Subject: Corded robotic pool cleaner

Hello,

We supply pool dealers and want a corded robotic cleaner for private pools that scrubs and vacuums the floor, then climbs the walls to the waterline. Plan for 6,000 a year. It is a middle-priced product: owners compare prices, but dealers have to stand behind it.

It should travel at 13 m/min or more, clean a strip at least 200 mm wide and filter at least 250 L/min. It must hold 2 litres of dirt, or 0.5 kg, and keep it in when lifted out. Water is chlorinated or salted, 0 to 40 °C and up to 3 m deep; the machine also stands in the sun. We need IP68.

Power comes from our existing deck unit: 29 V DC, 7 A at most. The cleaner is to be rated at 200 W. The unit's floating cable is 15 m long and 12 mm across, with plus, minus and a command line, each 2.5 mm². The unit also holds the mains switch, the timer and a 433 MHz receiver. Please include the hand remote, with four directions, start and stop.

One person carries it, so keep it under 14 kg with the cable, and within 510 x 510 mm and 320 mm high without it, to fit our carton and caddy. People will pull it out by one handle while it is still full of water. It must survive that, and shed the water within about 6 seconds.

Owners must be able to empty it without tools. Dealers must be able to change a damaged cable without opening any watertight compartment, and reset or replace worn running parts with ordinary screwdrivers. A child's finger must not reach the pump through the outlet.

Processes and suppliers are up to you.

Regards

**Design reasoning**

## What holds it on a wall

On a wall, friction alone carries the machine's weight in water, so it needs a force square to the surface and very little weight.

- **Jet.** An axial pump blows straight out of the top. At 5 L/s through an annulus of 55 mm outside and 19 mm inside (2,090 mm², vanes ignored), the water leaves at 2.4 m/s: 5 kg/s × 2.4 m/s = 12 N.
- **Weight.** Foam in both side covers and on the bottom lid trims the machine to an estimated 0.25 kg in water, or 2.5 N. Clean, it needs a friction coefficient of 0.2.
- **Without the lid's foam** (300 × 160 × 20 mm, about 0.9 kg of lift) it would weigh some 11 N and need about 0.9.

PVA sponge rollers touch the surface, because they grip wet tile and scrub it.

The other load cases:

- **Lift by one handle:** (12.5 kg + 14 L of water) × 9.81 = 260 N.
- **Depth:** 3 m of water is 0.03 MPa on everything sealed.
- **Drive:** the worst case is sponges slipping under the full dry weight in a half-drained pool. 11 kg × 9.81 × 0.6 = 65 N, so 32 N a side, or 1.5 N m on 47.5 mm sponges.

## Layout

| Choice | Taken | Alternative | Why it loses |
|---|---|---|---|
| Roller drive | One gear motor a side, a toothed belt to each roller | Drive one roller, let the rubber track turn the other | Half the side's 3.2 N m is 46 N at the track. On 214 mm² of rubber at 5 MPa that is 4% stretch on the tight side, or some 2 mm over the 7.7 pockets in mesh. The teeth have about 1.5 mm of play, and start to climb out |
| | | A motor in each roller | Four sealed shafts and four wet leads, against two shafts and none |
| Sealing | One box for three motors and the board | A capsule for each motor | Every capsule needs its own wet lead and glands |
| Dirt access | Bag on a bottom lid | Basket under a top door | The door would cut the shell that carries the 260 N lift, beside a pump that fills its middle |

The bottom lid costs the owner a turn of the machine on its end or side.

## Drive, from motor to floor

| | Needs | Has |
|---|---|---|
| Torque at a side's rollers | 1.5 N m, plus seals and belts | 2.7 × 32/27 = 3.2 N m |
| Speed | 13 m/min | 60 rpm × 27/32 × π × 95 mm = 15.1 m/min |
| Belt pull at the 3.2 N m current limit | – | 3.2 N m / 21.5 mm = 149 N if one belt takes it all, on 14 teeth |

The motors are fixed in the box, so they can't tension the belts. A 530 mm HTD 5M belt is 11 mm longer than the direct path, and an idler on its back takes this up. The idler's stud slides 8 mm each way in a slot, for about 2 mm of belt. With the idler out, the belt passes over the pulley's low flanges.

The drive shaft ends in a bush in the side plate, so the belts don't hang on the gearbox alone. Steering is by the difference between the sides.

A plain 3 mm pin across the shaft turns the pulley. It is loose, and the pulley's hub closes round its ends. With the pulley off it slides out by hand and frees the lip seals, where a pressed pin would need a punch. At the 3.2 N m limit each end carries 3.2 N m / (2 × 7 mm) = 230 N. That is 22 MPa on 3.5 mm of acetal, and 260 MPa of bending in the pin, which is drawn cold to yield at 450 MPa or more.

The tracks run outside the belts on the same wheels. Their lugs stand 3.5 mm above a flat floor and work only on steps and drain covers. This leaves all the sponge pressure on the sponges.

Each roller half turns on two plain bushes on a 12 mm axle. The bushes sit beside the side plate and the centre support, so the load enters next to the supports. The tubes flood and need no seals.

## Pump, dirt and drainage

The 100 W motor stands upright in the lid's tower. Its impeller has 78 mm of pitch and runs at 3,000 rpm. At 5 L/s against an estimated 0.9 m the water takes 5 × 9.81 × 0.9 = 44 W, so 44% efficiency is enough. Tip gap is 1.0 to 1.2 mm. Four fins on the tower centre it in the shell's duct within 0.15 mm. Two rings in the grille leave slots of 4.9 mm.

Water enters two slots of 230 × 14 mm at 0.8 m/s and lifts two flaps. The flaps stop at 60°, so with the machine level they fall shut by themselves and keep the dirt in. The bag's two lobes hold 2 × 41 × 109 × 315 mm = 2.8 L below their round tops.

Twenty windows of 16 × 21 mm, low in the front and rear walls, drain the hull behind rubber flaps. One of these walls is lowest when the machine hangs by a handle.

## The dry box and its power

The lid squeezes a 3 mm cord into a 2.3 mm groove, 23%. Depth helps: 0.03 MPa on 282 × 89 mm presses the lid down with about 750 N. Each shaft leaves through two lip seals.

At their ratings the motors take 24 V × (5 + 1.25 + 1.25) A = 180 W. The cable loses 6.7² × 0.21 Ω = 9 W. With the board the total is about 195 W, or 6.7 A. Pump and drives have separate fuses.

The only wet cable ends in a sealed plug on the lid. A tether on the shell takes its pull.

## Pieces and processes

At 6,000 sets a year moulds pay for nearly everything, and many pieces repeat: 24,000 track wheels, 72,000 guide rollers.

| Pieces | Material | Process | What it asks of the shape |
|---|---|---|---|
| Shell, grille, covers, side plates, chassis, bottom lid, flaps | ASA, for sun and chlorine | Injection moulding | Draft, walls mostly of 3 to 4 mm; slides for side openings |
| Handle elbows | ASA | Blow moulding, foot faced and bored | A separate moulded plug for the screws |
| Grip and roller tubes | ASA, PVC | Sawn tube | Constant section |
| Track wheels, rims, hubs, studs, elbow plugs | ASA | Injection moulding; bush seats reamed | Outer rim separate, so the belt teeth can leave the mould |
| Pulleys, guide rollers, centre supports, lock tabs | Acetal | Injection moulding | Cored, even walls |
| Box, lid, drive flanges, impeller, handle backings | PBT-GF30, stiff when warm and wet | Injection moulding | Slides at the box's motor seats |
| Tracks, gasket; drain flaps | EPDM; silicone | Press moulding | Simple parting |
| Axles; bag wires | 316 | Turned and ground; bent | – |
| Motor screen; bag | PP; polyester felt | Die cut, bent warm; die cut, formed and sewn | Flat blanks |
| Sponges; floats | PVA; closed-cell foam | Sawn; moulded and die cut | – |
| Remote case; keypad | ABS; silicone | Moulded | Two halves |
| Circuit boards; cable sleeve | FR4; EPDM | Placed and reflowed; sawn | – |

Motors, belts, seals, bushes, connectors and A4 screws are bought.

## Assembly and service

1. Fit the drive units to the box. Hang pump and board from the lid, close it and test for leaks.
2. Fit studs and centre supports to the chassis, and lower in the motor unit.
3. Pass the cable's plug through the shell and couple it. Screw on the shell, whose duct centres the pump, and only then tighten the motor unit's mounts.
4. Slide in the axles; add rollers, cross pins, pulleys, belts and tracks, then the side plates.
5. Set belts and tracks through the open bottom, then fit the filter and its four turn buttons.

Four screws free a side plate for belts and track. A new cable means taking off the shell, eight screws from below, but the box stays shut.

## Check against the brief

- **Size:** met within 510 × 510 × 320 mm; 459 long, 461 wide over the side screws, 286 high.
- **Mass under 14 kg:** met by estimate, 12.5 kg with cable; to be weighed.
- **Speed:** met, 15.1 m/min against 13. **Strip:** met for suction, 230 mm against 200. The sponges leave 42 mm unscrubbed in the middle; the buyer is to say if suction alone will do there, or they must close up.
- **Flow:** 300 L/min estimated; to be tested with a dirty bag and the flap springs.
- **Dirt, 2 L:** met, 2.8 L. **Kept in when lifted out:** missed. The pump must stop before the machine is tipped: hanging by one handle, a lower flap that is still open would not fall shut. Each flap needs a light spring that shuts it in any position; its force has to be worked out, as it costs some flow, and its room at the hinge. Then the lift is to be tested.
- **Wall climbing:** to be tested. If all 0.5 kg of dirt weighs in water, the load is 7.4 N and the friction needed is 0.6. A full bag is the weak case, as it also chokes the jet: at 250 L/min this gives 8.3 N, and the friction needed is 0.9. The sponges' grip on wet tile has to be measured; if it is less, the pump or the felt must change.
- **29 V, 7 A, 200 W:** estimated at 6.7 A and 195 W with the motors at their ratings, to be measured at the deck unit, as the board's share is a guess. At their separate current limits all three would take about 7.7 A together, so the controller holds the three motor currents to 7.5 A in all, the sum of their ratings; the pump then slows a little while the drives pull hard, which costs some hold on a wall.
- **3 m, IP68:** to be tested; every machine runs in a tank.
- **0 to 40 °C:** to be tested. The box sheds an estimated 50 W at full ratings through plastic walls, and the controller slows the motors at 70 °C.
- **Chlorine, salt, sun:** not shown. Chlorine attacks acetal: pulleys, guide rollers, bushes, centre supports and lock tabs must be aged in warm pool water, or change material. The outer pieces need a sun test.
- **Lift by one handle:** 260 N over eight foot screws; to be proved by a pull test.
- **Draining:** about 4 s estimated, but with all twenty windows. Hanging by a handle, only ten lie low, and at the same head these take about 8 s, against the 6 s asked. The hull then stands taller, which helps; it has to be tested with a full bag, and the windows must grow if it takes longer than 6 s.
- **Emptying without tools, cable change:** met; turn buttons free the lid, and the cable unplugs outside the box.
- **Service with screwdrivers:** met for belts, tracks, guide rollers, sponge rollers and lip seals. The drive shaft's cross pin slides out by hand, and the impeller's M4 screw has a cross recess, as a socket screw would need a hex key. A thin blade then levers the seals out. Missed for the motors: the pump's brushes wear, and M4 socket screws hold all three. These must become cross-recessed.
- **Child's finger:** met, 4.9 mm slots against a 5.6 mm test finger (IEC 61032, probe 19).
- **Remote:** met for the six keys; its battery and radio parts are not drawn, and must be before release. The machine has no stop button of its own; the remote or the deck unit stops it.
- **Middle price:** not costed; pieces, moulds and assembly have to be priced first.

Sponges and lip seals are wearing parts. A warm, crept lid leaves the gasket less squeeze than when new; an aged box has to pass the leak test too.

To the buyer: the model that follows does not yet have the flap springs, the cross-recessed motor screws or the remote's battery and radio. They must be settled before we release it for tooling. The shared current limit is software, and no machine should ship without it.

design.py (build123d, millimetres) builds the pieces and their assembly, and ends with product, the parts list, where each made piece names the folder of its shop programs. Its other words: bodies: what moves as one, the first standing still; joins: how the copies of a body hold; joints: a tree, each at 0 in the pose drawn; after: joints that move first; holds_by: the pair that keeps a setting, or hand, or load; lifted: off the floor for this move; stops: copies that meet at the end of a range; couples: gears, screws, belts and cables; rolls: how it runs on the floor; cables: drawn only; order: each copy with the way it comes from, and how far; show: about six seconds of the product at work; comes_out: pulls right out; along: threaded on before the wire is fixed; beside: lies by the product; in_place: wound, tied or threaded where it sits; yearly: how many are made in a year; spec: the ratings, loads, sizes and flows of such a product; drives: what moves each axis; tools: tool points with their payload. Part 1 of 3:

FILE: design.py
"""Corded wall-climbing pool cleaner: two tracks, four sponge rollers, an axial pump and a filter bag."""

import functools
import math

from build123d import *


UP = (Align.CENTER, Align.CENTER, Align.MIN)
BOTH = (1, -1)
WALL, DRAFT, RIB_DRAFT, SEAT_DRAFT = 3, 1, 0.6, 0.55
PILOT = 0.8  # of a thread-forming screw's diameter

# Shell: a three-centred arch between two flat ends
SHELL_X, DECK_Z, CROWN_Z = 174, 143, 228
SHOULDER_Y, SHOULDER_Z, SHOULDER_R = 90, 126, 75
CROWN_R = (SHOULDER_Y**2 / (CROWN_Z - SHOULDER_Z - SHOULDER_R) + CROWN_Z - SHOULDER_Z + SHOULDER_R) / 2
DOME_CENTRE, DOME_R, DOME_Z, DOME_BLEND, THROAT_D = (10, 215), 50, 255, 3, 55
RIDGE_Z, RIDGE_W, RIDGE_H = 223.5, 14, 20
RIDGE_TAIL = [(-40, 1), (-90, 0.72), (-124, 0.21)]  # x, and the share of the section that is left there
ENTRY_X, ENTRY_D, ENTRY_Z = 93, 39, 249
ENTRY_HOLE, DUCT_Z = 28, 226  # the cable's plug passes the entry, and the impeller runs in a duct under the throat
EYE_Y, EYE_Z, EYE_D = -50, 251, 4.5
SHELL_SCREWS = [(x * s, 140 * t) for x in (15, 169) for s in BOTH for t in BOTH]  # a driver reaches them past the sponges' ends and the lock tabs

# Outlet
OUTLET_Z, OUTLET_D, GRILLE_FLANGE_D, VANES, GRILLE_HUB_D = 286, 60, 77, 12, 19
GRILLE_SCREW_Y, GUARD_RINGS, GUARD_T, GUARD_H = 34.5, 2, 1.4, 5

# Handles
HANDLE_LEAN, HANDLE_X, SEAT_R, LEG_L, BEND_R = 42, 127.5, 69.5, 84.5, 49
LEG_D, COLLAR_D, GRIP_D, GRIP_L, CONE_L = 55, 67, 38, 100, 13
ELBOW_WALL, GRIP_WALL, SPIGOT_L, PLUG_FLANGE, BACKING_T = 3, 2.5, 10, 1.5, 4
NECK_BORE, NECK_L, NECK_KEY_W, NECK_KEY_H = 50, 13, 12, 2.5
FOOT_SCREWS = [(11 * s, 11 * t) for s in BOTH for t in BOTH]

# Side covers and side plates
COVER_X, COVER_SLOPE = 213, 12.6
COVER_SCREWS = [(0, 205), (100, 170), (-100, 170)]
FLOAT_PLAY = 0.4
PLATE_X, PLATE_SLOPE, PLATE_EDGE_R, PAD_X, NOSE_R, NOSE_BLEND = 205, 5.3, 7, 227, 22, 14
POST_Z, POST_Y = 26.5, 104
SCREW_POSTS = [(y * s, POST_Z) for y in (38, POST_Y) for s in BOTH]
PLATE_WALL, PLATE_RIB_Y, POST_D, SPIGOT_D, SPIGOT_H = 3.8, 64, 14, 9.4, 25
UPPER_POSTS = [(PLATE_RIB_Y * s, 107) for s in BOTH]

# Chassis
CHASSIS_X, CHASSIS_Y, CHASSIS_Z, DECK_Y = 169, 126, 14, 162.5
ROOM_X, ROOM_Y = 164.6, 122
SUPPORT_SCREWS_Y, SUPPORT_T = (137, 153), 10
TAB_X, TAB_Y, TAB_R, TAB_H, TAB_REACH, TAB_TAIL, TAB_TAIL_T, TAB_OPEN = 154, 134.5, 8, 7, 18, 15, 4, 90
TAB_PIVOT_D, TAB_PIVOT_L, TAB_LUG_R, TAB_LUG_T, TAB_STOP_R, TAB_STOP_D, TAB_RING = 7.4, 4.1, 11, 4.4, 9.5, 2.5, (8, 1.5)
DRAIN_X, DRAIN_Z, DRAIN_W, DRAIN_H, DRAIN_PITCH, DRAINS = 81, 30.5, 16, 21, 21, 5  # 6600 mm2 of windows in all shed the 14 L in the hull in 4 s
DRAIN_FLAP_T, BARB_D, BARB_RISE = 2, 4, 17
HEM_RIBS_X, HEM_RIBS_Y, HEM_GAP = (DRAIN_X - 1.5 * DRAIN_PITCH, DRAIN_X + 1.5 * DRAIN_PITCH, 140), (48, 110), 1.1

# Rollers and tracks
AXLE_Y, AXLE_Z, AXLE_D, AXLE_L, AXLE_LEAD = 182, 47.5, 11.95, 435.6, 2.5
SPONGE_D, SPONGE_L, SPONGE_X = 95, 125, 21
SPONGE_BORE = 58.5  # the sponge, in its wet sizes, is stretched on by 11%; its bore is drawn free
TUBE_D, TUBE_WALL, TUBE_X, SKIRT_X = 65, 3.5, 9, 157
TRACK_X, TRACK_W, RIM_R, RIM_W, TRACK_T, LUG_H, LUGS = 173, 28, 34.5, 3.5, 3.5, 5.5, 42
TRACK_TEETH, RIM_TEETH, COG_H, COG_W, POCKET_W, BAND_H = 80, 18, 2.5, 5.4, 7, 5
TRACK_STRETCH = 0.5  # the track is stretched on: its inside is drawn this far into wheels and guides
BUSH_SEAT, SHAFT_BUSH_SEAT = 13.92, 9.93  # reamed to grip bushes of 14 and 10
WEB_T, WHEEL_HOLLOW, WHEEL_RIBS, HUB_END_X, HUB_FLANGE_D = 4, 40, 6, 202, 71
WEB_X, MID_X = TRACK_X + RIM_W - WEB_T, TRACK_X + TRACK_W / 2
TUBE_L, SPONGE_WALL = WEB_X - TUBE_X, (SPONGE_D - SPONGE_BORE) / 2

# Guide rollers, each on a stud that is clamped in a slot of the chassis: y, z, the slot's slope, and the travel each way
GUIDE_R, GUIDE_L, GUIDE_BORE, GUIDE_FLANGE_H = 11, 26, 14, 2
LOWER_GUIDE = (71, AXLE_Z - RIM_R + BAND_H + GUIDE_R, 0, 0)
UPPER_GUIDE = (100, 107, 90, 4)  # it takes up the track's length by 3 each way
BELT_IDLER = (91, 62, 7, 8)  # it takes up a belt's length by 2 each way; the belt presses nearly across the slot, and can't push it back
GUIDES = [(y * s, z, 90 - s * (90 - lean), travel) for y, z, lean, travel in (LOWER_GUIDE, UPPER_GUIDE, BELT_IDLER) for s in BOTH]
STUD_PIN_PITCH, STUD_PIN_D, STUD_PIN_H, STUD_FOOT_L, STUD_FOOT_W = 10, 4.4, 2.8, 48, 24

# Belt drive: HTD 5M belts, 9 wide, 530 long; 60 rpm at the motors make 15 m/min
DRIVE_Z, PITCH, BELT_W, BELT_TEETH, PULLEY_TEETH, WHEEL_TEETH = 84, 5, 9, 106, 27, 32
BELT_LAND, BELT_BACK, LANE = 0.57, 1.17, 5.5
BELT_TOOTH = [(0.58, 1.94), (1.07, 1.6), (1.44, 0.97), (1.8, 0)]
PULLEY_R, WHEEL_R = (n * PITCH / math.tau for n in (PULLEY_TEETH, WHEEL_TEETH))
PULLEY_L, PULLEY_HUB_D, PULLEY_LANE_END, PIN_X, PIN_L = 32.6, 24, 10.5, 172.7, 20
PULLEY_FLANGE_R, PULLEY_HOLLOW = 22.4, 32  # a belt that is off its idler passes over these flanges

# Motor box
BOX_X, BOX_Y, BOX_R, BOX_Z, BOX_TOP, BOX_WALL, BOX_RIM = 141, 44.5, 10, 54, 139, 3.5, 13
BOX_SCREWS = [(x, (BOX_Y + 8) * s) for x in (-130, -80, -27, 27, 80, 130) for s in BOTH] + [((BOX_X + 8) * s, 38 * t) for s in BOTH for t in BOTH]
GASKET_OFFSET, GASKET_CORD, GROOVE_W, GROOVE_H = 1.2, 3, 4, 2.3
END_RIB_X, END_RIB_T, END_RIB_H, END_RIB_CHAMFER, END_RIB_ROOT_R = BOX_X - BOX_WALL, 2.4, 10, 8, 0.8
MOTOR_X, FLANGE_T, SHAFT_D, SHAFT_END_X, PILOT_D, PILOT_H = 150, 4.5, 8, 213, 25, 2.5
DRIVE_PCD, PUMP_PCD, RING_BORE, RING_CORD = 32, 40, 47, 2.5
FLANGE_SCREWS = [(28 * s, 19 * t) for s in BOTH for t in BOTH]
MOUNT_Y, MOUNT_X = 33, ROOM_X + (DRIVE_Z - CHASSIS_Z) * math.tan(math.radians(RIB_DRAFT))
SEAL_D, SEAL_W, SEAL_BOSS_D, SEAL_SEAT = 16, 7, 21, 15.85
PUMP_D, PUMP_L, PUMP_Z, FINS, FIN_TOP = 76, 100, 208, 4, 233
IMPELLER_Z, IMPELLER_D, IMPELLER_H, BLADES, BLADE_SWEEP, BLADE_T = 235, 53, 17, 4, 62, 2.6  # 78 of pitch: 5 L/s against 0.9 m at 3000 rpm
BOARD_X, BOARD_Z, BOARD_L, BOARD_W, BOARD_T = -90, 131, 88, 72, 1.6
BOARD_HOLES = [(39.5 * s, 31.5 * t) for s in BOTH for t in BOTH]
SOCKETS = {"supply": (26, -29), "pump": (26, 29), "right": (-6, -30), "left": (-6, 30)}  # on the board
VH_PITCH, VH_HEIGHT, XH_PITCH, CABLE_D = 3.96, 16.5, 2.5, 12
CABLE_PLUG_H, CABLE_END_H, SOCKET_CUP_H, SOCKET_CUP_PITCH = 60, 35, -14, 4  # over the box's lid

# Screen, bag and bottom lid
SCREEN_X, SCREEN_Y, SCREEN_Z, SCREEN_TOP, SCREEN_EDGE, SCREEN_T, SCREEN_R, SCREEN_LIP_R = 158, 60, 48, 131, 74, 1.5, 16, 2
SCREEN_SCREWS = [(57 * s, 68 * t) for s in BOTH for t in BOTH]
MESH, MESH_PITCH, MESH_COLUMNS, MESH_FLOOR_ROWS, MESH_SIDE_ROWS, MESH_SIDE_Z = 9, 13, 23, 6, 4, 96
LID_Z, LIP_X, LIP_Y, LIP_H, BEAD, BEAD_Z = CHASSIS_Z - WALL, 157.5, 117.5, 16, 1.5, 25
LID_FLOAT_L, LID_FLOAT_W, LID_FLOAT_T, LID_FLOATS, LID_FLOAT_Z, LID_FLOAT_HOLE, LID_FLOAT_SCREWS = 300, 160, 10, 2, 18, 12, [(70, 0), (-70, 0)]
LID_FLOAT_TOP, PULL_W, PULL_L = LID_FLOAT_Z + LID_FLOATS * LID_FLOAT_T, 36, 16
INTAKE_Y, INTAKE_L, INTAKE_W, INTAKE_Z = 95, 230, 14, 32
HINGE_Y, HINGE_Z, HINGE_D, FLAP_W, FLAP_TAIL, FLAP_TAIL_X, FLAP_OPEN = 108, 33, 4, 24, 6, 113, 60
KEEPER_X, KEEPER_Y, KEEPER_Z = 129, 102.2, HINGE_Z + HINGE_D / 2 + 0.3
BAG_T, BAG_Z, BAG_SEAM, LOBE_Y, LOBE_Z, VALLEY_Z, VALLEY_R = 0.8, 14.5, 10, 97, 144, 43, 20
LOBE_R = LIP_Y - LOBE_Y
WIRE_D, WIRE_X, WIRE_R, WIRE_Z = 4, 146, 16, CHASSIS_Z + 1

# Cable sleeve, tether ring and remote control
SLEEVE_FOOT, SLEEVE_WAY, SLEEVE_L, SLEEVE_D = Vector(2, -36, 325), Vector(16, 32, 43).normalized(), 55, 17
RING_L, RING_W, RING_WIRE = 23.5, 9.5, 1.4
REMOTE_L, REMOTE_W, REMOTE_T, REMOTE_WALL, REMOTE_LEAN = 108, 38, 14, 2, 59
ARROW_KEYS = [(0, 35, 90), (0, 15, 90), (10, 25, 0), (-10, 25, 0)]
ROUND_KEYS, KEY_POSTS_Y = [(9, 3), (-9, 3)], (1, 27)
SWITCH_H = 2.5  # of a PTS810 switch
REMOTE_SCREWS_Y, REMOTE_BOARD_Z, REMOTE_BOARD_L, REMOTE_BOARD_W, REMOTE_BOARD_T = (46, -44), 6.4, 101, 31, 1


def slope(degrees):
    return math.tan(math.radians(degrees))


def post(d, height, draft=RIB_DRAFT, mode=Mode.ADD):
    """A round boss, or a core pin, of diameter d at its foot; a negative height hangs down."""
    return Cone(d / 2, d / 2 - abs(height) * slope(draft), abs(height), rotation=(180 * (height < 0), 0, 0), align=UP, mode=mode)


def bore(d, depth):
    """A plain hole; a negative depth goes down."""
    return Cylinder(d / 2, abs(depth), rotation=(180 * (depth < 0), 0, 0), align=UP, mode=Mode.SUBTRACT)


def seat(d, depth):
    """A cored hole for a screw or a bush: it has draft, and the diameter d where it grips."""
    return post(d + min(abs(depth), 12) * slope(SEAT_DRAFT), depth, SEAT_DRAFT, Mode.SUBTRACT)


def at(points, z):
    return Locations(*[(x, y, z) for x, y in points])


def band(circles):
    """A band laid counter-clockwise round circles (x, y, r); one with a negative r presses on its back.
    Gives for each circle the angles at which the band arrives and which it wraps, and the straight run to the next."""
    pairs = [(b[0] - a[0], b[1] - a[1], a[2] - b[2]) for a, b in zip(circles, circles[1:] + circles[:1])]
    leaves = [math.atan2(dy, dx) - math.acos(dr / math.hypot(dx, dy)) for dx, dy, dr in pairs]
    return [(leaves[k - 1], (leaves[k] - leaves[k - 1]) % math.tau - math.tau * (circles[k][2] < 0), math.sqrt(dx**2 + dy**2 - dr**2)) for k, (dx, dy, dr) in enumerate(pairs)]


def band_length(circles, count=None):
    """The length of the band, or from where it arrives on the first circle to where it arrives on the one after count."""
    return sum(r * wrap + run for (_, _, r), (_, wrap, run) in zip(circles[:count], band(circles)))


def band_point(circles, s, out=0):
    """The point s along the band, and out beyond it."""
    s %= band_length(circles)
    for (x, y, r), (arrives, wrap, run) in zip(circles, band(circles)):
        if s <= r * wrap + run + 1e-6:
            a, ahead = arrives + min(s, r * wrap) / r, max(0, s - r * wrap)
            return x + (r + out) * math.cos(a) - ahead * math.sin(a), y + (r + out) * math.sin(a) + ahead * math.cos(a)
        s -= r * wrap + run


def tangents(circles, grow=0):
    """The edges of a band, grown outward."""
    on = lambda c, a: (c[0] + (c[2] + grow) * math.cos(a), c[1] + (c[2] + grow) * math.sin(a))
    edges = []
    for circle, ahead, (arrives, wrap, _) in zip(circles, circles[1:] + circles[:1], band(circles)):
        edges.append(Edge.make_three_point_arc(on(circle, arrives), on(circle, arrives + wrap / 2), on(circle, arrives + wrap)))
        edges.append(Edge.make_line(on(circle, arrives + wrap), on(ahead, arrives + wrap)))
    return edges


def loop(circles, grow=0):
    return Face(Wire(tangents(circles, grow)))


def arch(inset, foot):
    """The shell's side view, inset from its skin, closed at the height foot."""
    turn, r = math.asin(SHOULDER_Y / (CROWN_R - SHOULDER_R)), SHOULDER_R - inset
    low = math.acos((foot - SHOULDER_Z) / r)
    spot = lambda s, a: (s * (SHOULDER_Y + r * math.sin(a)), SHOULDER_Z + r * math.cos(a))
    return Face(Wire([
        Edge.make_line(spot(-1, low), spot(1, low)),
        Edge.make_three_point_arc(spot(1, low), spot(1, (low + turn) / 2), spot(1, turn)),
        Edge.make_three_point_arc(spot(1, turn), (0, CROWN_Z - inset), spot(-1, turn)),
        Edge.make_three_point_arc(spot(-1, turn), spot(-1, (low + turn) / 2), spot(-1, low)),
    ]))


# The pitch lines of a belt and a track. Each has a tooth at the top, in the robot's middle, and the wheels are turned to mesh with both.
BELT = [(0, DRIVE_Z, PULLEY_R), (*BELT_IDLER[:2], -GUIDE_R - BELT_BACK), (AXLE_Y, AXLE_Z, WHEEL_R)]
TRACK = [(y * s, z, r - TRACK_STRETCH) for s in BOTH for y, z, r in [(AXLE_Y, AXLE_Z, RIM_R), (*UPPER_GUIDE[:2], GUIDE_R + BAND_H)][::s]]
BELT_PITCH, TRACK_PITCH = band_length(BELT) / BELT_TEETH, band_length(TRACK) / TRACK_TEETH
BELT_TOP, TRACK_TOP = PULLEY_R * ((math.pi / 2 - band(BELT)[0][0]) % math.tau), band_length(TRACK, 2) - UPPER_GUIDE[0]
BELT_CLOCK = math.degrees(band(BELT)[2][0] + (BELT_TOP - band_length(BELT, 2)) % BELT_PITCH / WHEEL_R)
TRACK_CLOCK = math.degrees(band(TRACK)[0][0] + (TRACK_TOP % TRACK_PITCH + RIM_TEETH // 4 * TRACK_PITCH) / TRACK[0][2])
WHEEL_CLOCK = min((BELT_CLOCK + k * 360 / WHEEL_TEETH for k in range(WHEEL_TEETH)), key=lambda a: abs(math.remainder(a - TRACK_CLOCK, 360 / RIM_TEETH)))

# Places. A side's frame has x along the travel, y up and z outward; the left side is the right one turned about.
TURNS = [Rot(0, 0, 0), Rot(0, 0, 180)]
SIDES = [turn * Plane.YZ.location for turn in TURNS]
HANDLES = [turn * Pos(0, SHOULDER_Y, SHOULDER_Z) * Rot(-HANDLE_LEAN, 0, 0) * Pos(0, 0, SEAT_R) for turn in TURNS]
FEET = [handle * turn * Pos(HANDLE_X, 0, 0) for handle in HANDLES for turn in TURNS]
ROLLERS = [side * Pos(AXLE_Y * s, AXLE_Z, 0) * Rot(0, 0, 90 - s * (90 - WHEEL_CLOCK)) for side in SIDES for s in BOTH]
DRIVES = [side * Pos(0, DRIVE_Z, 0) for side in SIDES]
STUDS = [side * Pos(y, z, 0) * Rot(0, 0, lean) for side in SIDES for y, z, lean, _ in GUIDES]
TABS = [turn * Pos(TAB_X * s, TAB_Y, CHASSIS_Z) for turn in TURNS for s in BOTH]
DRAIN_FLAPS = [turn * Pos(DRAIN_X * s, -CHASSIS_Y, CHASSIS_Z) * Rot(90 + RIB_DRAFT, 0, 0) * Pos(0, DRAIN_Z - CHASSIS_Z, 0) for turn in TURNS for s in BOTH]
BARBS = [(2 * DRAIN_PITCH * k, BARB_RISE) for k in (-1, 0, 1)]
FLIP = Rot(180, 0, 0)
BOARD = Pos(BOARD_X, 0, BOARD_Z) * FLIP
SLEEVE = Plane(SLEEVE_FOOT, x_dir=Vector(0, 1, -0.3).cross(SLEEVE_WAY), z_dir=SLEEVE_WAY).location
REMOTE = Pos(182, -261.8, 0) * Rot(REMOTE_LEAN, 0, 0) * Pos(0, REMOTE_L / 2 - 1.35, 0)


# Skin

def shell_body(inset):
    with BuildPart() as body:
        with BuildSketch(Plane.YZ):
            add(arch(inset, DECK_Z - inset / WALL))
        extrude(amount=SHELL_X, both=True)
        if inset:
            with BuildSketch(Plane.XY.offset(DECK_Z - 2)):
                Rectangle(2 * (SHELL_X - inset), 400)
            extrude(amount=100, taper=RIB_DRAFT, mode=Mode.INTERSECT)
        with BuildSketch(Plane.XZ):  # outlet dome
            with Locations(DOME_CENTRE):
                Circle(DOME_R - inset)
                Rectangle(2 * DOME_CENTRE[0], 2 * (DOME_R - inset))
            with Locations((0, DOME_CENTRE[1] + 2)):
                Rectangle(100, DOME_Z - inset - DOME_CENTRE[1] - 2, align=Align.MIN, mode=Mode.INTERSECT)
        revolve(axis=Axis.Z)
        fillet(body.edges().filter_by(GeomType.BSPLINE).filter_by_position(Axis.X, -2 * DOME_R, 2 * DOME_R), DOME_BLEND + inset)
        with BuildSketch(Plane.YZ.offset(RIDGE_TAIL[0][0])):  # ridge from the dome to the cable entry
            with Locations((0, RIDGE_Z)):
                Ellipse(RIDGE_W - inset, RIDGE_H - inset)
        extrude(amount=ENTRY_X - RIDGE_TAIL[0][0])
        for x, size in RIDGE_TAIL:  # it runs out like a leaf on the left
            with BuildSketch(Plane.YZ.offset(x)):
                with Locations((0, RIDGE_Z)):
                    Ellipse(RIDGE_W * size - inset * (0.8 + 0.2 * size), RIDGE_H * size - inset * (1.1 - 0.1 * size))
        loft()
        with BuildPart(mode=Mode.PRIVATE) as entry:
            with Locations((ENTRY_X, 0, ENTRY_Z - inset)):
                post(ENTRY_D - 2 * inset, -30, draft=-4)
            fillet(entry.edges().sort_by(Axis.Z)[-1], 4.5 - inset)
        add(entry.part)
    return body.part


def handle_socket(foot):
    """The flat seat of one elbow, open both along the leg and along the mould's pull."""
    disc = Face(Wire.make_circle(LEG_D / 2 + 0.3)).moved(foot)
    rise = Plane(foot).z_dir + Vector(0, 0, 0.1)
    flare = Face(Wire.make_ellipse(LEG_D / 2 + 1.1, LEG_D / 2 + 12)).moved(Pos(rise * 10) * foot)
    return Solid.make_loft([disc.outer_wire(), flare.outer_wire()], ruled=True)


def moulded_shell():
    with BuildPart() as room:
        add(shell_body(WALL))
        with Locations(*[foot * Pos(0, 0, -WALL - 0.5) for foot in FEET]):  # backing of the handle seats
            Cone(LEG_D / 2 + 1, LEG_D / 2 + 10, 8, align=UP, mode=Mode.SUBTRACT)
        with at(SHELL_SCREWS, DECK_Z - 2):
            post(8.4, 45, draft=-RIB_DRAFT, mode=Mode.SUBTRACT)
        with at([(0, GRILLE_SCREW_Y * s) for s in BOTH], DOME_Z - 11):
            post(6.2, 10, draft=-DRAFT, mode=Mode.SUBTRACT)
        with BuildSketch(Plane.XY.offset(DOME_Z - 10)):  # ribs tie the grille's bosses to the duct
            Rectangle(2.4, 2 * GRILLE_SCREW_Y)
        extrude(amount=9, taper=-DRAFT, mode=Mode.SUBTRACT)
        with Locations((0, 0, DUCT_Z)):
            post(THROAT_D + 2 * WALL, DOME_Z - DUCT_Z, -RIB_DRAFT, Mode.SUBTRACT)
    with BuildPart() as shell:
        add(shell_body(0))
        with BuildSketch(Plane.YZ):  # the eye for the cable's tether
            add(loop([(EYE_Y, EYE_Z, 5.5), (EYE_Y - 8, CROWN_Z - 9, 3), (-45, CROWN_Z - 5, 3), (-38, DOME_Z - 6, 3)]))
        extrude(amount=1.5, both=True)
        add(room.part, mode=Mode.SUBTRACT)
        add([handle_socket(foot) for foot in FEET], mode=Mode.SUBTRACT)
        with at(SHELL_SCREWS, DECK_Z):
            seat(4.2 * PILOT, 34.5)
        with at([(0, GRILLE_SCREW_Y * s) for s in BOTH], DOME_Z):
            seat(2.9 * PILOT, -9.5)
        with Locations((0, 0, DOME_Z)):
            post(THROAT_D, DUCT_Z - DOME_Z, -SEAT_DRAFT, Mode.SUBTRACT)
        with Locations((0, 0, DUCT_Z)):  # lead-in for the pump's fins
            post(THROAT_D + 3.6, 2, 45, Mode.SUBTRACT)
        with Locations((ENTRY_X, 0, ENTRY_Z)):
            bore(ENTRY_HOLE, -2 * WALL)
        with Locations(*[side * Pos(y, z, SHELL_X) for side in SIDES for y, z in COVER_SCREWS]):
            bore(4.5, -2 * WALL)
    return shell.part


def shell_holes():
    """Holes that lie across the mould's pull: place, with z along the drill, and diameter."""
    return [(foot * Pos(x, y, 0) * FLIP, 4.5) for foot in FEET for x, y in FOOT_SCREWS] + [(Pos(-1.5, EYE_Y, EYE_Z) * Rot(0, 90, 0), EYE_D)]


def make_top_shell():
    with BuildPart() as shell:
        add(moulded_shell())
        for place, d in shell_holes():
            with Locations(place * Pos(0, 0, -1)):
                bore(d, 6)
    return shell.part


def make_outlet_grille():
    height = OUTLET_Z - DOME_Z
    draft = height * slope(SEAT_DRAFT)
    hub, mouth = GRILLE_HUB_D / 2 + draft, THROAT_D / 2 - draft
    slot = (mouth - hub - GUARD_RINGS * GUARD_T) / (GUARD_RINGS + 1)
    with BuildPart() as grille:
        with BuildSketch(Plane.XZ):
            Polygon((mouth, 0), (GRILLE_FLANGE_D / 2, 0), (GRILLE_FLANGE_D / 2, 2.5), (OUTLET_D / 2 + 0.5, 2.5), (OUTLET_D / 2, height), (THROAT_D / 2, height), align=None)
            with Locations(*[(hub + k * (slot + GUARD_T) - GUARD_T / 2, GUARD_H / 2) for k in range(1, GUARD_RINGS + 1)]):  # guard rings leave slots under 5, too narrow for a child's finger
                Trapezoid(GUARD_T, GUARD_H, 90 - RIB_DRAFT)
        revolve(axis=Axis.Z)
        with BuildSketch():
            with PolarLocations(0, VANES // 2, angular_range=180):
                Rectangle(THROAT_D + 2.4, 2.2)
        extrude(amount=height, taper=SEAT_DRAFT)
        post(2 * hub, height, SEAT_DRAFT)
        post(2 * hub - 4.6, height - 2, SEAT_DRAFT, Mode.SUBTRACT)
        with at([(0, GRILLE_SCREW_Y * s) for s in BOTH], 0):
            bore(3.2, 2.5)
    return grille.part


def elbow_body(inset):
    collar, leg, spigot = COLLAR_D / 2 - inset, LEG_D / 2 - inset, GRIP_D / 2 - GRIP_WALL - 0.05 - inset
    end, slant = GRIP_L / 2 - HANDLE_X, inset * 0.4
    with BuildPart() as body:
        for k in range(9):
            turn = k / 8
            with BuildSketch(Pos(-BEND_R, 0, LEG_L - BEND_R) * Rot(0, -90 * turn, 0) * Pos(BEND_R, 0, 0)):
                Circle(leg + (collar - leg) * turn**2 * (3 - 2 * turn))
        loft()
        with Locations((0, 0, PLUG_FLANGE - inset)):
            Cylinder(leg, LEG_L - BEND_R + inset - PLUG_FLANGE, align=UP)
        with BuildSketch(Plane.XY.offset(LEG_L)):  # collar, cone and the closed spigot inside the grip
            Polygon(*dict.fromkeys([
                (-BEND_R, 0), (-BEND_R, collar), (end + CONE_L + slant, collar), (end + inset, GRIP_D / 2 - slant), (end + inset, spigot + inset), (end + 0.7 * inset, spigot + 0.3 * inset), (end, spigot),
                (end - SPIGOT_L + 3 + slant, spigot), (end - SPIGOT_L + inset, spigot - 3 + inset - slant), (end - SPIGOT_L + inset, 0)]), align=None)
        revolve(axis=Axis((0, 0, LEG_L), (1, 0, 0)))
    return body.part


def make_handle_elbow():
    with BuildPart() as elbow:
        add(elbow_body(0))
        add(elbow_body(ELBOW_WALL), mode=Mode.SUBTRACT)
        with Locations((0, 0, PLUG_FLANGE)):  # the neck is bored for the plug, and notched for its key
            bore(NECK_BORE, NECK_L)
            Box(LEG_D, NECK_KEY_W, NECK_KEY_H, align=(Align.MAX, Align.CENTER, Align.MIN), mode=Mode.SUBTRACT)
    return elbow.part


def make_elbow_plug():
    outside, top = NECK_BORE - 0.2, PLUG_FLANGE + NECK_L - 1
    with BuildPart() as plug:
        post(LEG_D, PLUG_FLANGE + NECK_KEY_H - 0.2)
        with BuildSketch(Plane.XY.offset(PLUG_FLANGE)):  # a flange to stop on, and a key
            Circle(LEG_D)
            Rectangle(LEG_D, NECK_KEY_W - 0.2, align=(Align.MAX, Align.CENTER), mode=Mode.SUBTRACT)
        extrude(amount=NECK_KEY_H, mode=Mode.SUBTRACT)
        with Locations((0, 0, PLUG_FLANGE)):
            post(outside, top - PLUG_FLANGE, SEAT_DRAFT)
        chamfer(plug.edges().sort_by(Axis.Z)[-1], 0.6)
        with Locations((0, 0, WALL)):
            post(outside - 5.4, top, -DRAFT, Mode.SUBTRACT)
        with at(FOOT_SCREWS, 0):  # the holes are blind: the handle stays full of air
            post(9, 17)
            seat(4.2 * PILOT, 14.5)
    return plug.part


def make_handle_backing():  # it spreads the pull of a foot's screws over the whole seat
    with BuildPart() as disc:
        post(LEG_D - 2, BACKING_T)
        with at(FOOT_SCREWS, 0):
            bore(4.5, BACKING_T)
    return disc.part


def tube(d, wall, length):
    with BuildPart() as piece:
        with BuildSketch():
            Circle(d / 2)
            Circle(d / 2 - wall, mode=Mode.SUBTRACT)
        extrude(amount=length)
    return piece.part


def make_grip_tube():
    return tube(GRIP_D, GRIP_WALL, GRIP_L)


def cover_face(inset):
    return Plane(Pos(0, DECK_Z, COVER_X - SHELL_X) * Rot(-COVER_SLOPE, 0, 0)).offset(-inset)


def cover_body(inset):
    with BuildPart() as body:
        with BuildSketch():
            add(arch(inset, DECK_Z + inset))
        extrude(amount=45, taper=RIB_DRAFT)
        split(bisect_by=cover_face(inset), keep=Keep.BOTTOM)
        fillet(body.faces().sort_by(Axis.Z)[-1].edges(), 4 - inset)
    return body.part


def make_side_cover():
    with BuildPart() as bosses:
        with at(COVER_SCREWS, 0):
            post(8.6, 45, -RIB_DRAFT)
        split(bisect_by=cover_face(WALL / 2), keep=Keep.BOTTOM)
    with BuildPart() as cover:
        add(cover_body(0))
        add(cover_body(WALL), mode=Mode.SUBTRACT)
        add(bosses.part)
        for y, z in COVER_SCREWS:
            with Locations((y, z, 0)):
                seat(4.2 * PILOT, COVER_X - SHELL_X - (z - DECK_Z) * slope(COVER_SLOPE) - WALL)
    return cover.part


def make_side_float():  # closed-cell foam; with the lid's float it leaves the robot about 0.25 kg heavy in water
    with BuildPart() as block:
        with BuildSketch():
            add(arch(WALL + FLOAT_PLAY, DECK_Z + WALL + FLOAT_PLAY))
        extrude(amount=45, taper=DRAFT)
        split(bisect_by=cover_face(WALL + FLOAT_PLAY), keep=Keep.BOTTOM)
        fillet(block.faces().sort_by(Axis.Z)[-1].edges(), 3)
        with at(COVER_SCREWS, 0):
            post(8.6 + 2 * FLOAT_PLAY, 45, -DRAFT, Mode.SUBTRACT)
    return block.part


def plate_face(inset):
    return Plane(Pos(0, DECK_Z, COVER_X - PLATE_X) * Rot(-PLATE_SLOPE, 0, 0)).offset(-inset)


def plate_body(inset):
    half = [(POST_Y + 8, POST_Z - 2.5, 12), (AXLE_Y, AXLE_Z, NOSE_R), (DECK_Y - 10, DECK_Z - 9.5, 9)]
    with BuildPart() as body:
        with BuildSketch():
            add(loop(half + [(-y, z, r) for y, z, r in half[::-1]], -inset))
        extrude(amount=25, taper=DRAFT)
        split(bisect_by=plate_face(inset), keep=Keep.BOTTOM)
        fillet(body.faces().sort_by(Axis.Z)[-1].edges(), PLATE_EDGE_R - inset)
        with BuildSketch(plate_face(inset).location * Rot(90, 0, 0)):  # a wider blend at each nose
            RectangleRounded(2 * (AXLE_Y + NOSE_R + 0.3 - inset), 80, NOSE_BLEND - inset, align=(Align.CENTER, Align.MAX))
        extrude(amount=DECK_Z, both=True, mode=Mode.INTERSECT)
    return body.part


def make_side_plate():
    tip, pad, posts = CHASSIS_X - PLATE_X, PAD_X - PLATE_X, SCREW_POSTS + UPPER_POSTS
    axles, thrust = [(AXLE_Y * s, AXLE_Z) for s in BOTH], HUB_END_X + 1.5 - PLATE_X
    with BuildPart() as inside:
        with BuildSketch(Plane.XY.offset(3)):
            with Locations((0, AXLE_Z)):
                Rectangle(2 * AXLE_Y, 1.5)
            with Locations(*[(PLATE_RIB_Y * s, (DECK_Z + POST_Z) / 2 - 7) for s in BOTH]):
                Rectangle(1.5, DECK_Z - POST_Z + 10)
        extrude(amount=20, taper=-RIB_DRAFT)
        with at(posts, tip):
            post(POST_D, 60, -RIB_DRAFT)
        for y, z, lean, travel in GUIDES:  # ribs keep the guide rollers on their studs
            with BuildSketch(Pos(y, z, MID_X + GUIDE_L / 2 + 0.7 - PLATE_X) * Rot(0, 0, lean)):
                Rectangle(2 * (GUIDE_R - 1 + travel), 1.6)
            extrude(amount=30, taper=-RIB_DRAFT)
        with at(axles, thrust):
            post(19, 25, -DRAFT)
        with Locations((0, DRIVE_Z, thrust + 1)):
            post(15.5, 25, -DRAFT)
        split(bisect_by=plate_face(WALL / 2), keep=Keep.BOTTOM)
    with BuildPart() as plate:
        add(plate_body(0))
        add(plate_body(PLATE_WALL), mode=Mode.SUBTRACT)
        add(inside.part)
        with at(SCREW_POSTS, pad):
            post(11, -4.5, -55)
            bore(4.6, -10)
        with at(SCREW_POSTS, tip):
            post(SPIGOT_D + 0.6, pad - 3.5 - tip, mode=Mode.SUBTRACT)
        with at(UPPER_POSTS, tip):
            post(SPIGOT_D + 0.6, 8 - tip, mode=Mode.SUBTRACT)
        with at(posts, tip):  # lead-ins
            post(SPIGOT_D + 2.4, 1.5, 45, Mode.SUBTRACT)
        with at(axles, thrust):
            seat(AXLE_D + 0.25, AXLE_L / 2 + 0.5 - PLATE_X - thrust)
            post(AXLE_D + 3.4, 2, 45, Mode.SUBTRACT)
        with Locations((0, DRIVE_Z, thrust + 1)):
            bore(SHAFT_BUSH_SEAT, 7.2)
            post(9.75, 10.5, mode=Mode.SUBTRACT)
    return plate.part


# Chassis

def chassis_room():
    with BuildPart() as room:
        with BuildSketch(Plane.XY.offset(CHASSIS_Z)):
            RectangleRounded(2 * ROOM_X, 2 * ROOM_Y, 6)
        extrude(amount=DECK_Z + 1 - CHASSIS_Z, taper=-RIB_DRAFT)
    return room.part


def stud_slot(travel):
    with BuildPart() as slot:
        with BuildSketch(Plane.XY.offset(CHASSIS_X)):
            SlotCenterToCenter(STUD_PIN_PITCH + 2 * travel, STUD_PIN_D + 0.3)
        extrude(amount=-6, taper=RIB_DRAFT)
    return slot.part


def tab_lug(way):
    """The lug and pivot of a lock tab, with the two pins that its tail stops on; its bolt opens toward the robot's middle."""
    stop = math.degrees(math.asin((TAB_TAIL_T + TAB_STOP_D) / 2 / TAB_STOP_R))
    with BuildPart() as lug:
        for y, width, thick in ((ROOM_Y - TAB_Y, 2 * TAB_LUG_R + 0.6, TAB_LUG_T), (TAB_LUG_R, 2 * TAB_LUG_R, TAB_LUG_T - 0.3)):
            with BuildSketch(Plane.XZ.offset(-y)):
                Rectangle(width, thick, align=(Align.CENTER, Align.MIN))
        loft(ruled=True)
        fillet(lug.edges().group_by(Axis.Y)[-1].filter_by(Axis.Z), TAB_LUG_R - 3)
        post(TAB_PIVOT_D, -TAB_PIVOT_L)
        with at([(way * TAB_STOP_R * math.cos(math.radians(a)), TAB_STOP_R * math.sin(math.radians(a))) for a in (90 + stop, 90 - TAB_OPEN - stop)], 0):
            post(TAB_STOP_D, 0.4 - WALL)
        with Locations((0, 0, -TAB_PIVOT_L)):
            seat(3.5 * PILOT, TAB_PIVOT_L + TAB_LUG_T)
    return lug.part


def make_chassis():
    deck = DECK_Z - WALL
    on_walls = lambda points, x=CHASSIS_X: Locations(*[side * Pos(y, z, x) for side in SIDES for y, z in points])
    with BuildPart() as chassis:
        for z in (CHASSIS_Z, deck):
            with BuildSketch(Plane.XY.offset(z)):
                RectangleRounded(2 * CHASSIS_X, 2 * (CHASSIS_Y + (z - CHASSIS_Z) * slope(RIB_DRAFT)), 9.5)
        loft(ruled=True)
        with BuildSketch(Plane.XY.offset(deck)):
            Rectangle(2 * SHELL_X, 2 * DECK_Y)
        extrude(amount=WALL)
        with BuildSketch(Plane.XY.offset(DECK_Z)):  # lips that locate the shell
            with Locations(*[(0, (DECK_Y - 4.6) * s) for s in BOTH]):
                Rectangle(2 * SHELL_X - 7, 2)
        extrude(amount=2.5, taper=5)
        for turn in TURNS:  # gussets under the deck
            for x in (-135, -90, -26, 26, 90, 135):
                for z, thick, reach in ((deck, 2.2, 32), (deck - 30, 1.4, 1.5)):
                    with BuildSketch(turn * Pos(x, CHASSIS_Y - 1, z)):
                        Rectangle(thick, reach + 2, align=(Align.CENTER, Align.MIN))
                loft(ruled=True)
        add([place * tab_lug(way) for place, way in zip(TABS, 2 * BOTH)])
        add(chassis_room(), mode=Mode.SUBTRACT)
        for place in DRAIN_FLAPS:  # drain windows in the front and rear walls, one of which is lowest when it hangs by a handle
            with BuildSketch(place * Pos(0, 0, 0.5)):
                with GridLocations(DRAIN_PITCH, 0, DRAINS, 1):
                    RectangleRounded(DRAIN_W, DRAIN_H, 2)
            extrude(amount=-6, taper=1.5, mode=Mode.SUBTRACT)
            with Locations(*[place * Pos(x, y, 0.5) for x, y in BARBS]):
                bore(BARB_D, -6)
        with BuildSketch(Plane.XY.offset(CHASSIS_Z)):  # ribs centre the lid, keep the bag's hem under its bead and the bag off the drains
            for turn in TURNS:
                with Locations(*[turn * Pos(x * s, LIP_Y + HEM_GAP) for x in HEM_RIBS_X for s in BOTH]):
                    Rectangle(2.4, ROOM_Y + 1 - LIP_Y - HEM_GAP, align=(Align.CENTER, Align.MIN))
                with Locations(*[turn * Pos(LIP_X + HEM_GAP, y * s) for y in HEM_RIBS_Y for s in BOTH]):
                    Rectangle(ROOM_X + 1 - LIP_X - HEM_GAP, 2.4, align=(Align.MIN, Align.CENTER))
        extrude(amount=DRAIN_Z + DRAIN_H / 2 - CHASSIS_Z, taper=RIB_DRAFT)
        for points, height, hole, depth in ((SCREW_POSTS, SPIGOT_H, 4.2 * PILOT, SPIGOT_H + 1.5), (UPPER_POSTS, 10, 4.5, 10)):
            with on_walls(points):
                post(SPIGOT_D, height - 1.2)
            with on_walls(points, CHASSIS_X + height - 1.2):  # lead-in
                post(SPIGOT_D - 2 * (height - 1.2) * slope(RIB_DRAFT), 1.2, 40)
            with on_walls(points, CHASSIS_X + height):
                seat(hole, -depth)
        add([stud * stud_slot(travel) for stud, (*_, travel) in zip(STUDS, 2 * GUIDES)], mode=Mode.SUBTRACT)
        with on_walls([(MOUNT_Y * s, DRIVE_Z) for s in BOTH]):  # wide, so that the shell's duct sets the motor unit's tilt
            bore(5, -6)
        with BuildSketch(Plane.YZ):  # the motor unit drops into these slots
            add(loop([(0, DRIVE_Z, SEAL_BOSS_D / 2 + 0.15), (0, DECK_Z + 20, SEAL_BOSS_D / 2 + 1.5)]))
        extrude(amount=SHELL_X + 1, both=True, mode=Mode.SUBTRACT)
        with at(SHELL_SCREWS + [(0, y * s) for y in SUPPORT_SCREWS_Y for s in BOTH], deck):
            bore(4.8, WALL)
        with Locations((0, DECK_Y, DECK_Z)):  # clears the shell's gate
            Box(9, 6.6, 1.4, mode=Mode.SUBTRACT)
    return chassis.part


def make_centre_support():
    top = DECK_Z - WALL
    outline = [(AXLE_Y, AXLE_Z, NOSE_R), (DECK_Y - 7, top - 5, 5), (CHASSIS_Y + 6.4, top - 5, 5), (CHASSIS_Y + 5.6, AXLE_Z + 10, 5)]
    with BuildPart() as support:
        with BuildSketch():
            add(loop(outline))
        extrude(amount=SUPPORT_T / 2, both=True, taper=RIB_DRAFT)
        for s in BOTH:  # pockets leave a web in the middle
            with BuildSketch(Plane.XY.offset(1.3 * s)):
                add(loop(outline, -WALL))
                with Locations((AXLE_Y, AXLE_Z)):
                    Circle(9.3, mode=Mode.SUBTRACT)
            extrude(amount=SUPPORT_T * s, taper=-DRAFT, mode=Mode.SUBTRACT)
        with Locations(*[Pos(y, top, 0) * Rot(90, 0, 0) for y in SUPPORT_SCREWS_Y]):
            Cylinder(4.2, 17, align=UP)
            seat(4.2 * PILOT, 15)
        with Locations((AXLE_Y, AXLE_Z, -SUPPORT_T / 2)):
            bore(AXLE_D + 0.2, SUPPORT_T)
    return support.part


def make_lock_tab():  # a turn button: its bolt swings under the lid, and an O-ring brakes it
    ring, cord = TAB_RING
    with BuildPart() as tab:
        with BuildSketch(Plane.XY.offset(-TAB_H)):
            add(loop([(0, 0, TAB_R - 0.3), (0, 6 - TAB_REACH, 6)]))
        extrude(amount=TAB_H - WALL, taper=DRAFT)
        chamfer(tab.edges().group_by(Axis.Z)[-1], 1.2)
        with BuildSketch(Plane.XY.offset(-TAB_H)):
            Circle(TAB_R)
            with Locations((0, TAB_TAIL / 2)):
                SlotOverall(TAB_TAIL, TAB_TAIL_T, rotation=90)
        extrude(amount=TAB_H - 0.1, taper=SEAT_DRAFT)
        bore(TAB_PIVOT_D + 0.4, -TAB_H)
        bore(ring + 2 * cord + 0.4, -0.8 * cord)
        with Locations((0, 0, -TAB_PIVOT_L)):  # for the washer and the screw's head
            bore(11.6, TAB_PIVOT_L - TAB_H)
    return tab.part


def make_drain_flap():  # suction holds it shut; it bends open when the robot is lifted out
    wall, r = CHASSIS_Y - ROOM_Y, BARB_D / 2
    foot, head = -DRAIN_H / 2 - 4, BARB_RISE + 4.5
    with BuildPart() as stud:
        with BuildSketch(Plane.XZ):
            Polygon((0, 0), (r, 0), (r, -wall), (r + 0.7, -wall), (r + 0.7, -wall - 0.5), (r - 0.7, -wall - 3), (0, -wall - 3), align=None)
        revolve(axis=Axis.Z)
    with BuildPart() as flap:
        with BuildSketch():
            with Locations((0, (foot + head) / 2)):
                RectangleRounded((DRAINS - 1) * DRAIN_PITCH + DRAIN_W + 10, head - foot, 5)
        extrude(amount=DRAIN_FLAP_T)
        with at(BARBS, 0):
            add(stud.part)
    return flap.part


# Rollers and tracks

def toothed(teeth, length):
    """Teeth for an HTD 5M belt, standing on z = 0, a groove toward +x; they have their size half way up."""
    tips = teeth * PITCH / (2 * math.pi) - BELT_LAND
    with BuildPart() as ring:
        for z in (0, length):
            with BuildSketch(Plane.XY.offset(z)) as profile:
                draft = (z - length / 2) * slope(0.51)
                Circle(tips - draft)
                with PolarLocations(tips - 0.35, teeth):
                    Circle(1.85 + draft, mode=Mode.SUBTRACT)
                fillet(profile.vertices(), 0.42 - draft)
        loft(ruled=True)
    return ring.part


def sprocket(thick):
    """A rim with pockets for the track's teeth, standing on z = 0, a pocket toward +x."""
    with BuildPart() as rim:
        with BuildSketch():
            Circle(RIM_R)
            with PolarLocations(RIM_R - COG_H, RIM_TEETH):
                Polygon((0, 0.6 - POCKET_W / 2), (2 * COG_H, -0.8 - POCKET_W / 2), (2 * COG_H, 0.8 + POCKET_W / 2), (0, POCKET_W / 2 - 0.6), align=None, mode=Mode.SUBTRACT)
        extrude(amount=thick, taper=DRAFT)
    return rim.part


def make_track_wheel():
    """Its origin lies on the outer face of the web."""
    skirt, lanes, hub = WEB_X - SKIRT_X, TRACK_W - 2 * RIM_W, HUB_END_X - TRACK_X - RIM_W
    with BuildPart() as wheel:
        add(toothed(WHEEL_TEETH, lanes))
        post(WHEEL_HOLLOW, lanes, -RIB_DRAFT, Mode.SUBTRACT)
        with BuildSketch():  # the ribs also key the rim
            with PolarLocations(0, WHEEL_RIBS // 2, 30):
                Rectangle(WHEEL_HOLLOW + 2, 2.2)
        extrude(amount=lanes - 1, taper=RIB_DRAFT)
        post(19.6, hub)
        with Locations((0, 0, -WEB_T)):
            add(sprocket(WEB_T))
            post(2 * RIM_R, -skirt)
            post(TUBE_D + 0.1, -skirt, -RIB_DRAFT, Mode.SUBTRACT)
            post(13.2, hub - 11 + WEB_T, -RIB_DRAFT, Mode.SUBTRACT)
            with PolarLocations(15, WHEEL_RIBS):  # the tube floods and drains here
                post(6.8, WEB_T, -DRAFT, Mode.SUBTRACT)
        with Locations((0, 0, hub)):
            bore(BUSH_SEAT, -11.5)
    return wheel.part


def make_wheel_rim():
    with BuildPart() as rim:
        post(WHEEL_HOLLOW + 0.2, -4, DRAFT)
        with BuildSketch():  # notches for the wheel's ribs
            with PolarLocations(WHEEL_HOLLOW / 2 - 1, WHEEL_RIBS, 30):
                Rectangle(6, 2)
        extrude(amount=-4, taper=-2, mode=Mode.SUBTRACT)
        add(sprocket(RIM_W))
        with Locations((0, 0, -4)):
            post(WHEEL_HOLLOW - 5, RIM_W + 4, -DRAFT, Mode.SUBTRACT)
    return rim.part


def make_roller_tube():
    return tube(TUBE_D, TUBE_WALL, TUBE_L)


def make_roller_hub():
    """Its origin lies on the face toward the centre support."""
    plug, face = TUBE_D - 2 * TUBE_WALL - 0.1, TUBE_X - SUPPORT_T / 2 - 1.3
    with BuildPart() as hub:
        Cylinder(HUB_FLANGE_D / 2, face, align=UP)  # it keeps the sponge from walking off the tube
        with Locations((0, 0, face)):
            post(plug, 12)
            chamfer(hub.edges().sort_by(Axis.Z)[-1], 0.6)
            post(plug - 5, 12, -DRAFT, Mode.SUBTRACT)
            post(19.6, 10)
        with BuildSketch(Plane.XY.offset(face)):
            with PolarLocations(0, 3, 30):
                Rectangle(plug - 3, 1.8)
        extrude(amount=8, taper=RIB_DRAFT)
        bore(BUSH_SEAT, face + 10)
        with PolarLocations(19, 6):
            bore(7, face)
    return hub.part


def make_sponge_sleeve():
    return tube(SPONGE_D, SPONGE_WALL, SPONGE_L)


def make_axle():
    with BuildPart() as axle:
        Cylinder(AXLE_D / 2, AXLE_L)
        chamfer(axle.edges().filter_by(GeomType.CIRCLE), AXLE_LEAD)
    return axle.part


def make_guide_roller():
    groove, end, flange = TRACK_W / 2 - RIM_W, GUIDE_L / 2, GUIDE_R + GUIDE_FLANGE_H
    half = [(GUIDE_BORE / 2, 0), (GUIDE_BORE / 2 + 0.15, end), (9.5, end), (9.5, groove + 2.1), (flange, groove + 1.9), (flange, groove + 0.2), (GUIDE_R, groove)]
    with BuildPart() as roller:
        with BuildSketch():
            Polygon(*half, *[(r, -y) for r, y in half[:0:-1]], align=None)
        revolve(axis=Axis.Y)
    return roller.part


def make_guide_stud():
    """Its origin lies on the chassis' wall, with x along the slot, which its foot covers."""
    collar, tip = MID_X - GUIDE_L / 2 - 0.3 - CHASSIS_X, MID_X + GUIDE_L / 2 + 0.3 - CHASSIS_X
    with BuildPart() as stud:
        with BuildSketch():
            RectangleRounded(STUD_FOOT_L, STUD_FOOT_W, 6)
        extrude(amount=WALL, taper=DRAFT)
        with GridLocations(STUD_PIN_PITCH, 0, 2, 1):  # two pins run in the slot
            post(STUD_PIN_D, -STUD_PIN_H, DRAFT)
        post(GUIDE_BORE + 3.5, collar)
        post(GUIDE_BORE - 0.2, tip, 0.51)
        chamfer(stud.edges().sort_by(Axis.Z)[-1], 0.8)
        seat(4.2 * PILOT, 15.2)
        with Locations((0, 0, tip)):
            post(8, 17.5 - tip, mode=Mode.SUBTRACT)
    return stud.part


def make_track():
    cog = [(-COG_W / 2 - 0.2, 0.8), (0.5 - COG_W / 2, -COG_H), (COG_W / 2 - 0.5, -COG_H), (COG_W / 2 + 0.2, 0.8)]
    base = TRACK_T + TRACK_STRETCH
    with BuildPart() as track:
        with BuildSketch():
            add(loop(TRACK, base))
            with Locations(*[band_point(TRACK, TRACK_TOP + (k + 0.5) * band_length(TRACK) / LUGS, base + LUG_H - 8.5) for k in range(LUGS)]):
                Circle(8.5)
            add(loop(TRACK), mode=Mode.SUBTRACT)
            for k in range(TRACK_TEETH):  # teeth along both edges mesh with the wheels' rims
                Polygon(*[band_point(TRACK, TRACK_TOP + k * TRACK_PITCH + u, out) for u, out in cog[::-1]], align=None)
        extrude(amount=TRACK_W / 2, both=True)
        with BuildSketch():  # the band runs between the wheels' rims and on the guide rollers
            add(loop(TRACK, 1))
            add(loop(TRACK, -BAND_H), mode=Mode.SUBTRACT)
        extrude(amount=TRACK_W / 2 - RIM_W - 0.3, both=True)
    return track.part


# Drive

def make_drive_pulley():
    lane = PULLEY_LANE_END - 0.7
    with BuildPart() as pulley:
        Cylinder(PULLEY_FLANGE_R, 1.4)
        for side in (Pos(0, 0, 0.7), Pos(0, 0, -0.7) * Rot(0, 180, 0)):
            with Locations(side * Rot(0, 0, 90)):
                add(toothed(PULLEY_TEETH, lane))
            with Locations(side * Pos(0, 0, lane)):  # a spigot for the flange
                Cylinder(PULLEY_HOLLOW / 2 + 2, 1.5, align=UP)
            with Locations(side * Pos(0, 0, 0.8)):  # cored from both ends
                post(PULLEY_HOLLOW, PULLEY_L / 2, -DRAFT, Mode.SUBTRACT)
            with BuildSketch(side):
                with PolarLocations(0, 3, 90):
                    Rectangle(PULLEY_HOLLOW + 2, 2)
            extrude(amount=lane - 1, taper=DRAFT)
        post(12.8, PULLEY_L / 2, 2 * DRAFT)
        post(PULLEY_HUB_D + 0.8, -PULLEY_L / 2, 2 * DRAFT)
        with BuildSketch(Plane.XY.offset(-1.5)):
            Circle(8.2)
            Circle(6.3, mode=Mode.SUBTRACT)
        extrude(amount=-PULLEY_L / 2, taper=-DRAFT, mode=Mode.SUBTRACT)
        for s in BOTH:
            post(SHAFT_D + 0.04, PULLEY_L / 2 * s, -SEAT_DRAFT, Mode.SUBTRACT)
        with BuildSketch(Plane.XY.offset(PIN_X - MID_X + 1.55)):  # slot for the cross pin; its closed ends keep the pin in
            Rectangle(PIN_L + 0.4, 3.04)
        extrude(amount=-5, taper=-DRAFT, mode=Mode.SUBTRACT)
    return pulley.part


def make_pulley_flange():
    with BuildPart() as flange:
        Cylinder(PULLEY_FLANGE_R, 1.5, align=UP)
        bore(PULLEY_HOLLOW + 4, 1.5)
    return flange.part


def make_timing_belt():
    tooth = [(-u, depth) for u, depth in BELT_TOOTH[::-1]] + BELT_TOOTH
    with BuildPart() as belt:
        with BuildSketch():
            add(loop(BELT, BELT_BACK))
            Polygon(*[band_point(BELT, BELT_TOP + k * BELT_PITCH + u, -BELT_LAND - depth) for k in range(BELT_TEETH) for u, depth in tooth], align=None, mode=Mode.SUBTRACT)
        extrude(amount=BELT_W / 2, both=True)
    return belt.part

def make_drive_flange():
    """Its origin lies on the face that the motor is screwed to."""
    boss, mount, mounts = CHASSIS_X - MOTOR_X, MOUNT_X - MOTOR_X, [(MOUNT_Y * s, 0) for s in BOTH]
    with BuildPart() as flange:
        with BuildSketch():
            RectangleRounded(78, 2 * (DRIVE_Z - BOX_Z), 12)
        extrude(amount=FLANGE_T, taper=DRAFT)
        post(SEAL_BOSS_D + 0.4, boss)
        with at(mounts, 0):
            post(9, mount)
        with at(mounts, mount):
            seat(4.2 * PILOT, 2 - mount)
        with BuildSketch():  # groove for the O-ring
            Circle((RING_BORE + RING_CORD) / 2 + 1.65)
            Circle((RING_BORE + RING_CORD) / 2 - 1.65, mode=Mode.SUBTRACT)
        extrude(amount=1.9, mode=Mode.SUBTRACT)
        bore(PILOT_D + 0.1, PILOT_H + 0.2)
        bore(SHAFT_D + 1, FLANGE_T)
        with Locations((0, 0, boss)):
            seat(SEAL_SEAT, FLANGE_T - boss)
        with Locations((0, 0, boss - 0.5)):
            Cone(SEAL_SEAT / 2, SEAL_D / 2 + 0.3, 0.5, align=UP, mode=Mode.SUBTRACT)
        with PolarLocations(DRIVE_PCD / 2, 4, 45):
            bore(4.3, FLANGE_T)
        with at(FLANGE_SCREWS, 0):
            bore(3.9, FLANGE_T)
    return flange.part


# Motor box and pump

def box_outline(offset):
    return loop([((BOX_X - BOX_R) * s, (BOX_Y - BOX_R) * t, BOX_R) for s, t in ((1, -1), (1, 1), (-1, 1), (-1, -1))], offset)


def box_body(inset):
    with BuildPart() as body:
        with BuildSketch(Plane.XY.offset(BOX_TOP)):
            add(box_outline(-inset))
        extrude(amount=BOX_Z + inset - BOX_TOP, taper=DRAFT)
        fillet(body.edges().group_by(Axis.Z)[0], 5 - inset)
    return body.part


def make_motor_box():
    on_ends = lambda points: Locations(*[drive * Pos(y, z, MOTOR_X) for drive in DRIVES for y, z in points])
    with BuildPart() as box:
        add(box_body(0))
        with BuildSketch(Plane.XY.offset(BOX_TOP)):
            add(box_outline(BOX_RIM))
        extrude(amount=-FLANGE_T, taper=DRAFT)
        with at(BOX_SCREWS, BOX_TOP - 1):
            post(7.2, -12)
        with on_ends([(0, 0)]):
            post(RING_BORE + RING_CORD + 3.8, -12, -RIB_DRAFT)
        with on_ends(FLANGE_SCREWS):
            post(7.2, -12, -RIB_DRAFT)
            seat(3.5 * PILOT, -10.5)
        add(box_body(BOX_WALL), mode=Mode.SUBTRACT)
        with on_ends([(0, 0)]):
            post(RING_BORE + RING_CORD - 3.8, -16, mode=Mode.SUBTRACT)
        with BuildSketch(Plane.XY.offset(BOX_TOP)):  # groove for the lid's gasket
            add(box_outline(GASKET_OFFSET + GROOVE_W / 2))
            add(box_outline(GASKET_OFFSET - GROOVE_W / 2), mode=Mode.SUBTRACT)
        extrude(amount=-GROOVE_H, mode=Mode.SUBTRACT)
        with at(BOX_SCREWS, BOX_TOP):
            seat(3.5 * PILOT, -11)
    return box.part


def make_box_gasket():
    with BuildPart() as gasket:
        with BuildSketch(Plane.YZ):
            with Locations((BOX_Y + GASKET_OFFSET, 0)):
                Circle(GASKET_CORD / 2)
        sweep(path=box_outline(GASKET_OFFSET).outer_wire())
    return gasket.part


def pump_fins(height):
    """They enter the shell's duct with 0.15 of play, and so centre it on the impeller."""
    reach, root = THROAT_D / 2 + 0.28, SEAL_BOSS_D / 2 - 1
    with BuildPart() as fins:
        with BuildSketch():
            with PolarLocations((reach + root) / 2, FINS):
                Rectangle(reach - root, 2.6)
        extrude(amount=height, taper=RIB_DRAFT)
        chamfer(fins.edges().group_by(Axis.Z)[-1].sort_by_distance((0, 0, height))[-FINS:], 2)
    return fins.part


def end_rib():
    """It stiffens an end of the lid between its two screws, so that the gasket stays squeezed there."""
    with BuildPart() as rib:
        with BuildSketch():
            Rectangle(END_RIB_T, 2 * BOX_Y)
        extrude(amount=END_RIB_H, taper=DRAFT)
        chamfer(rib.edges().group_by(Axis.Z)[-1].filter_by(Axis.X), END_RIB_CHAMFER)
    return rib.part


def make_box_lid():
    top, tower, seals = BOX_TOP + BOX_WALL, PUMP_Z + FLANGE_T, 2 * SEAL_W + 0.5
    with BuildPart() as lid:
        with BuildSketch(Plane.XY.offset(BOX_TOP)):
            add(box_outline(BOX_RIM))
            with Locations(*[(x, y - math.copysign(8, y)) for x, y in SCREEN_SCREWS]):  # ears for the screen
                SlotOverall(28, 12, rotation=90)
            Rectangle(2 * CHASSIS_X, SEAL_BOSS_D + 1.4)
        extrude(amount=BOX_WALL, taper=DRAFT)
        with at([(END_RIB_X * s, 0) for s in BOTH], top):  # just inside the gasket, so that no sink mark lies on it
            add(end_rib())
        fillet(lid.edges().filter_by(Axis.Y).sort_by(SortBy.LENGTH)[-4:], END_RIB_ROOT_R)
        for side in SIDES:  # tongues close the chassis' slots
            for z, width, thick in ((BOX_TOP, SEAL_BOSS_D + 1.4, 3.2), (DRIVE_Z + 4, SEAL_BOSS_D - 0.2, 2.1)):
                with BuildSketch(side * Pos(0, z, CHASSIS_X - 1.6) * Rot(90, 0, 0)):
                    Rectangle(width, thick)
            loft(ruled=True)
            with Locations(side * Pos(0, DRIVE_Z, ROOM_X)):
                bore(SEAL_BOSS_D + 1, 6)
        with Locations((0, 0, tower)):
            post(PUMP_D + 8, top - 1 - tower, -DRAFT)
            fillet(lid.edges().sort_by(Axis.Z)[-1], 4)
            add(pump_fins(FIN_TOP - tower))
            post(SEAL_BOSS_D + 0.4, seals)
            bore(SHAFT_D + 1, -FLANGE_T)
            with PolarLocations(PUMP_PCD / 2, 4, 45):
                bore(4.3, -FLANGE_T)
        with Locations((0, 0, tower + seals)):
            seat(SEAL_SEAT, -seals)
        with Locations((0, 0, tower + seals - 0.5)):
            Cone(SEAL_SEAT / 2, SEAL_D / 2 + 0.3, 0.5, align=UP, mode=Mode.SUBTRACT)
        with Locations((0, 0, PUMP_Z)):
            post(PUMP_D + 1, BOX_TOP - PUMP_Z, -DRAFT, Mode.SUBTRACT)
            bore(PILOT_D + 0.1, PILOT_H + 0.2)
        for points, foot, screw in (([(BOARD_X + x, y) for x, y in BOARD_HOLES], BOARD_Z, 2.9), (SCREEN_SCREWS, SCREEN_TOP, 3.5)):
            with at(points, foot):
                post(2.2 * screw, BOX_TOP + 1 - foot, -DRAFT)
                seat(screw * PILOT, 9)
        with at(BOX_SCREWS, BOX_TOP):
            bore(3.9, BOX_WALL)
        with Locations((ENTRY_X, 0, BOX_TOP)):  # for the cable's socket, M20 x 1.5
            bore(20.2, BOX_WALL)
    return lid.part


def blade_section(turn, low, high, inner=7, outer=IMPELLER_D / 2):
    """An upright section of a blade, turn degrees from its leading edge, from low to high about its middle."""
    z = BLADE_T / 2 + 0.5 + (IMPELLER_H - BLADE_T - 1) * turn / BLADE_SWEEP
    return Wire.make_polygon([Vector(r, 0, z + dz).rotate(Axis.Z, turn) for r, dz in ((inner, low), (outer, low), (outer, high), (inner, high))])
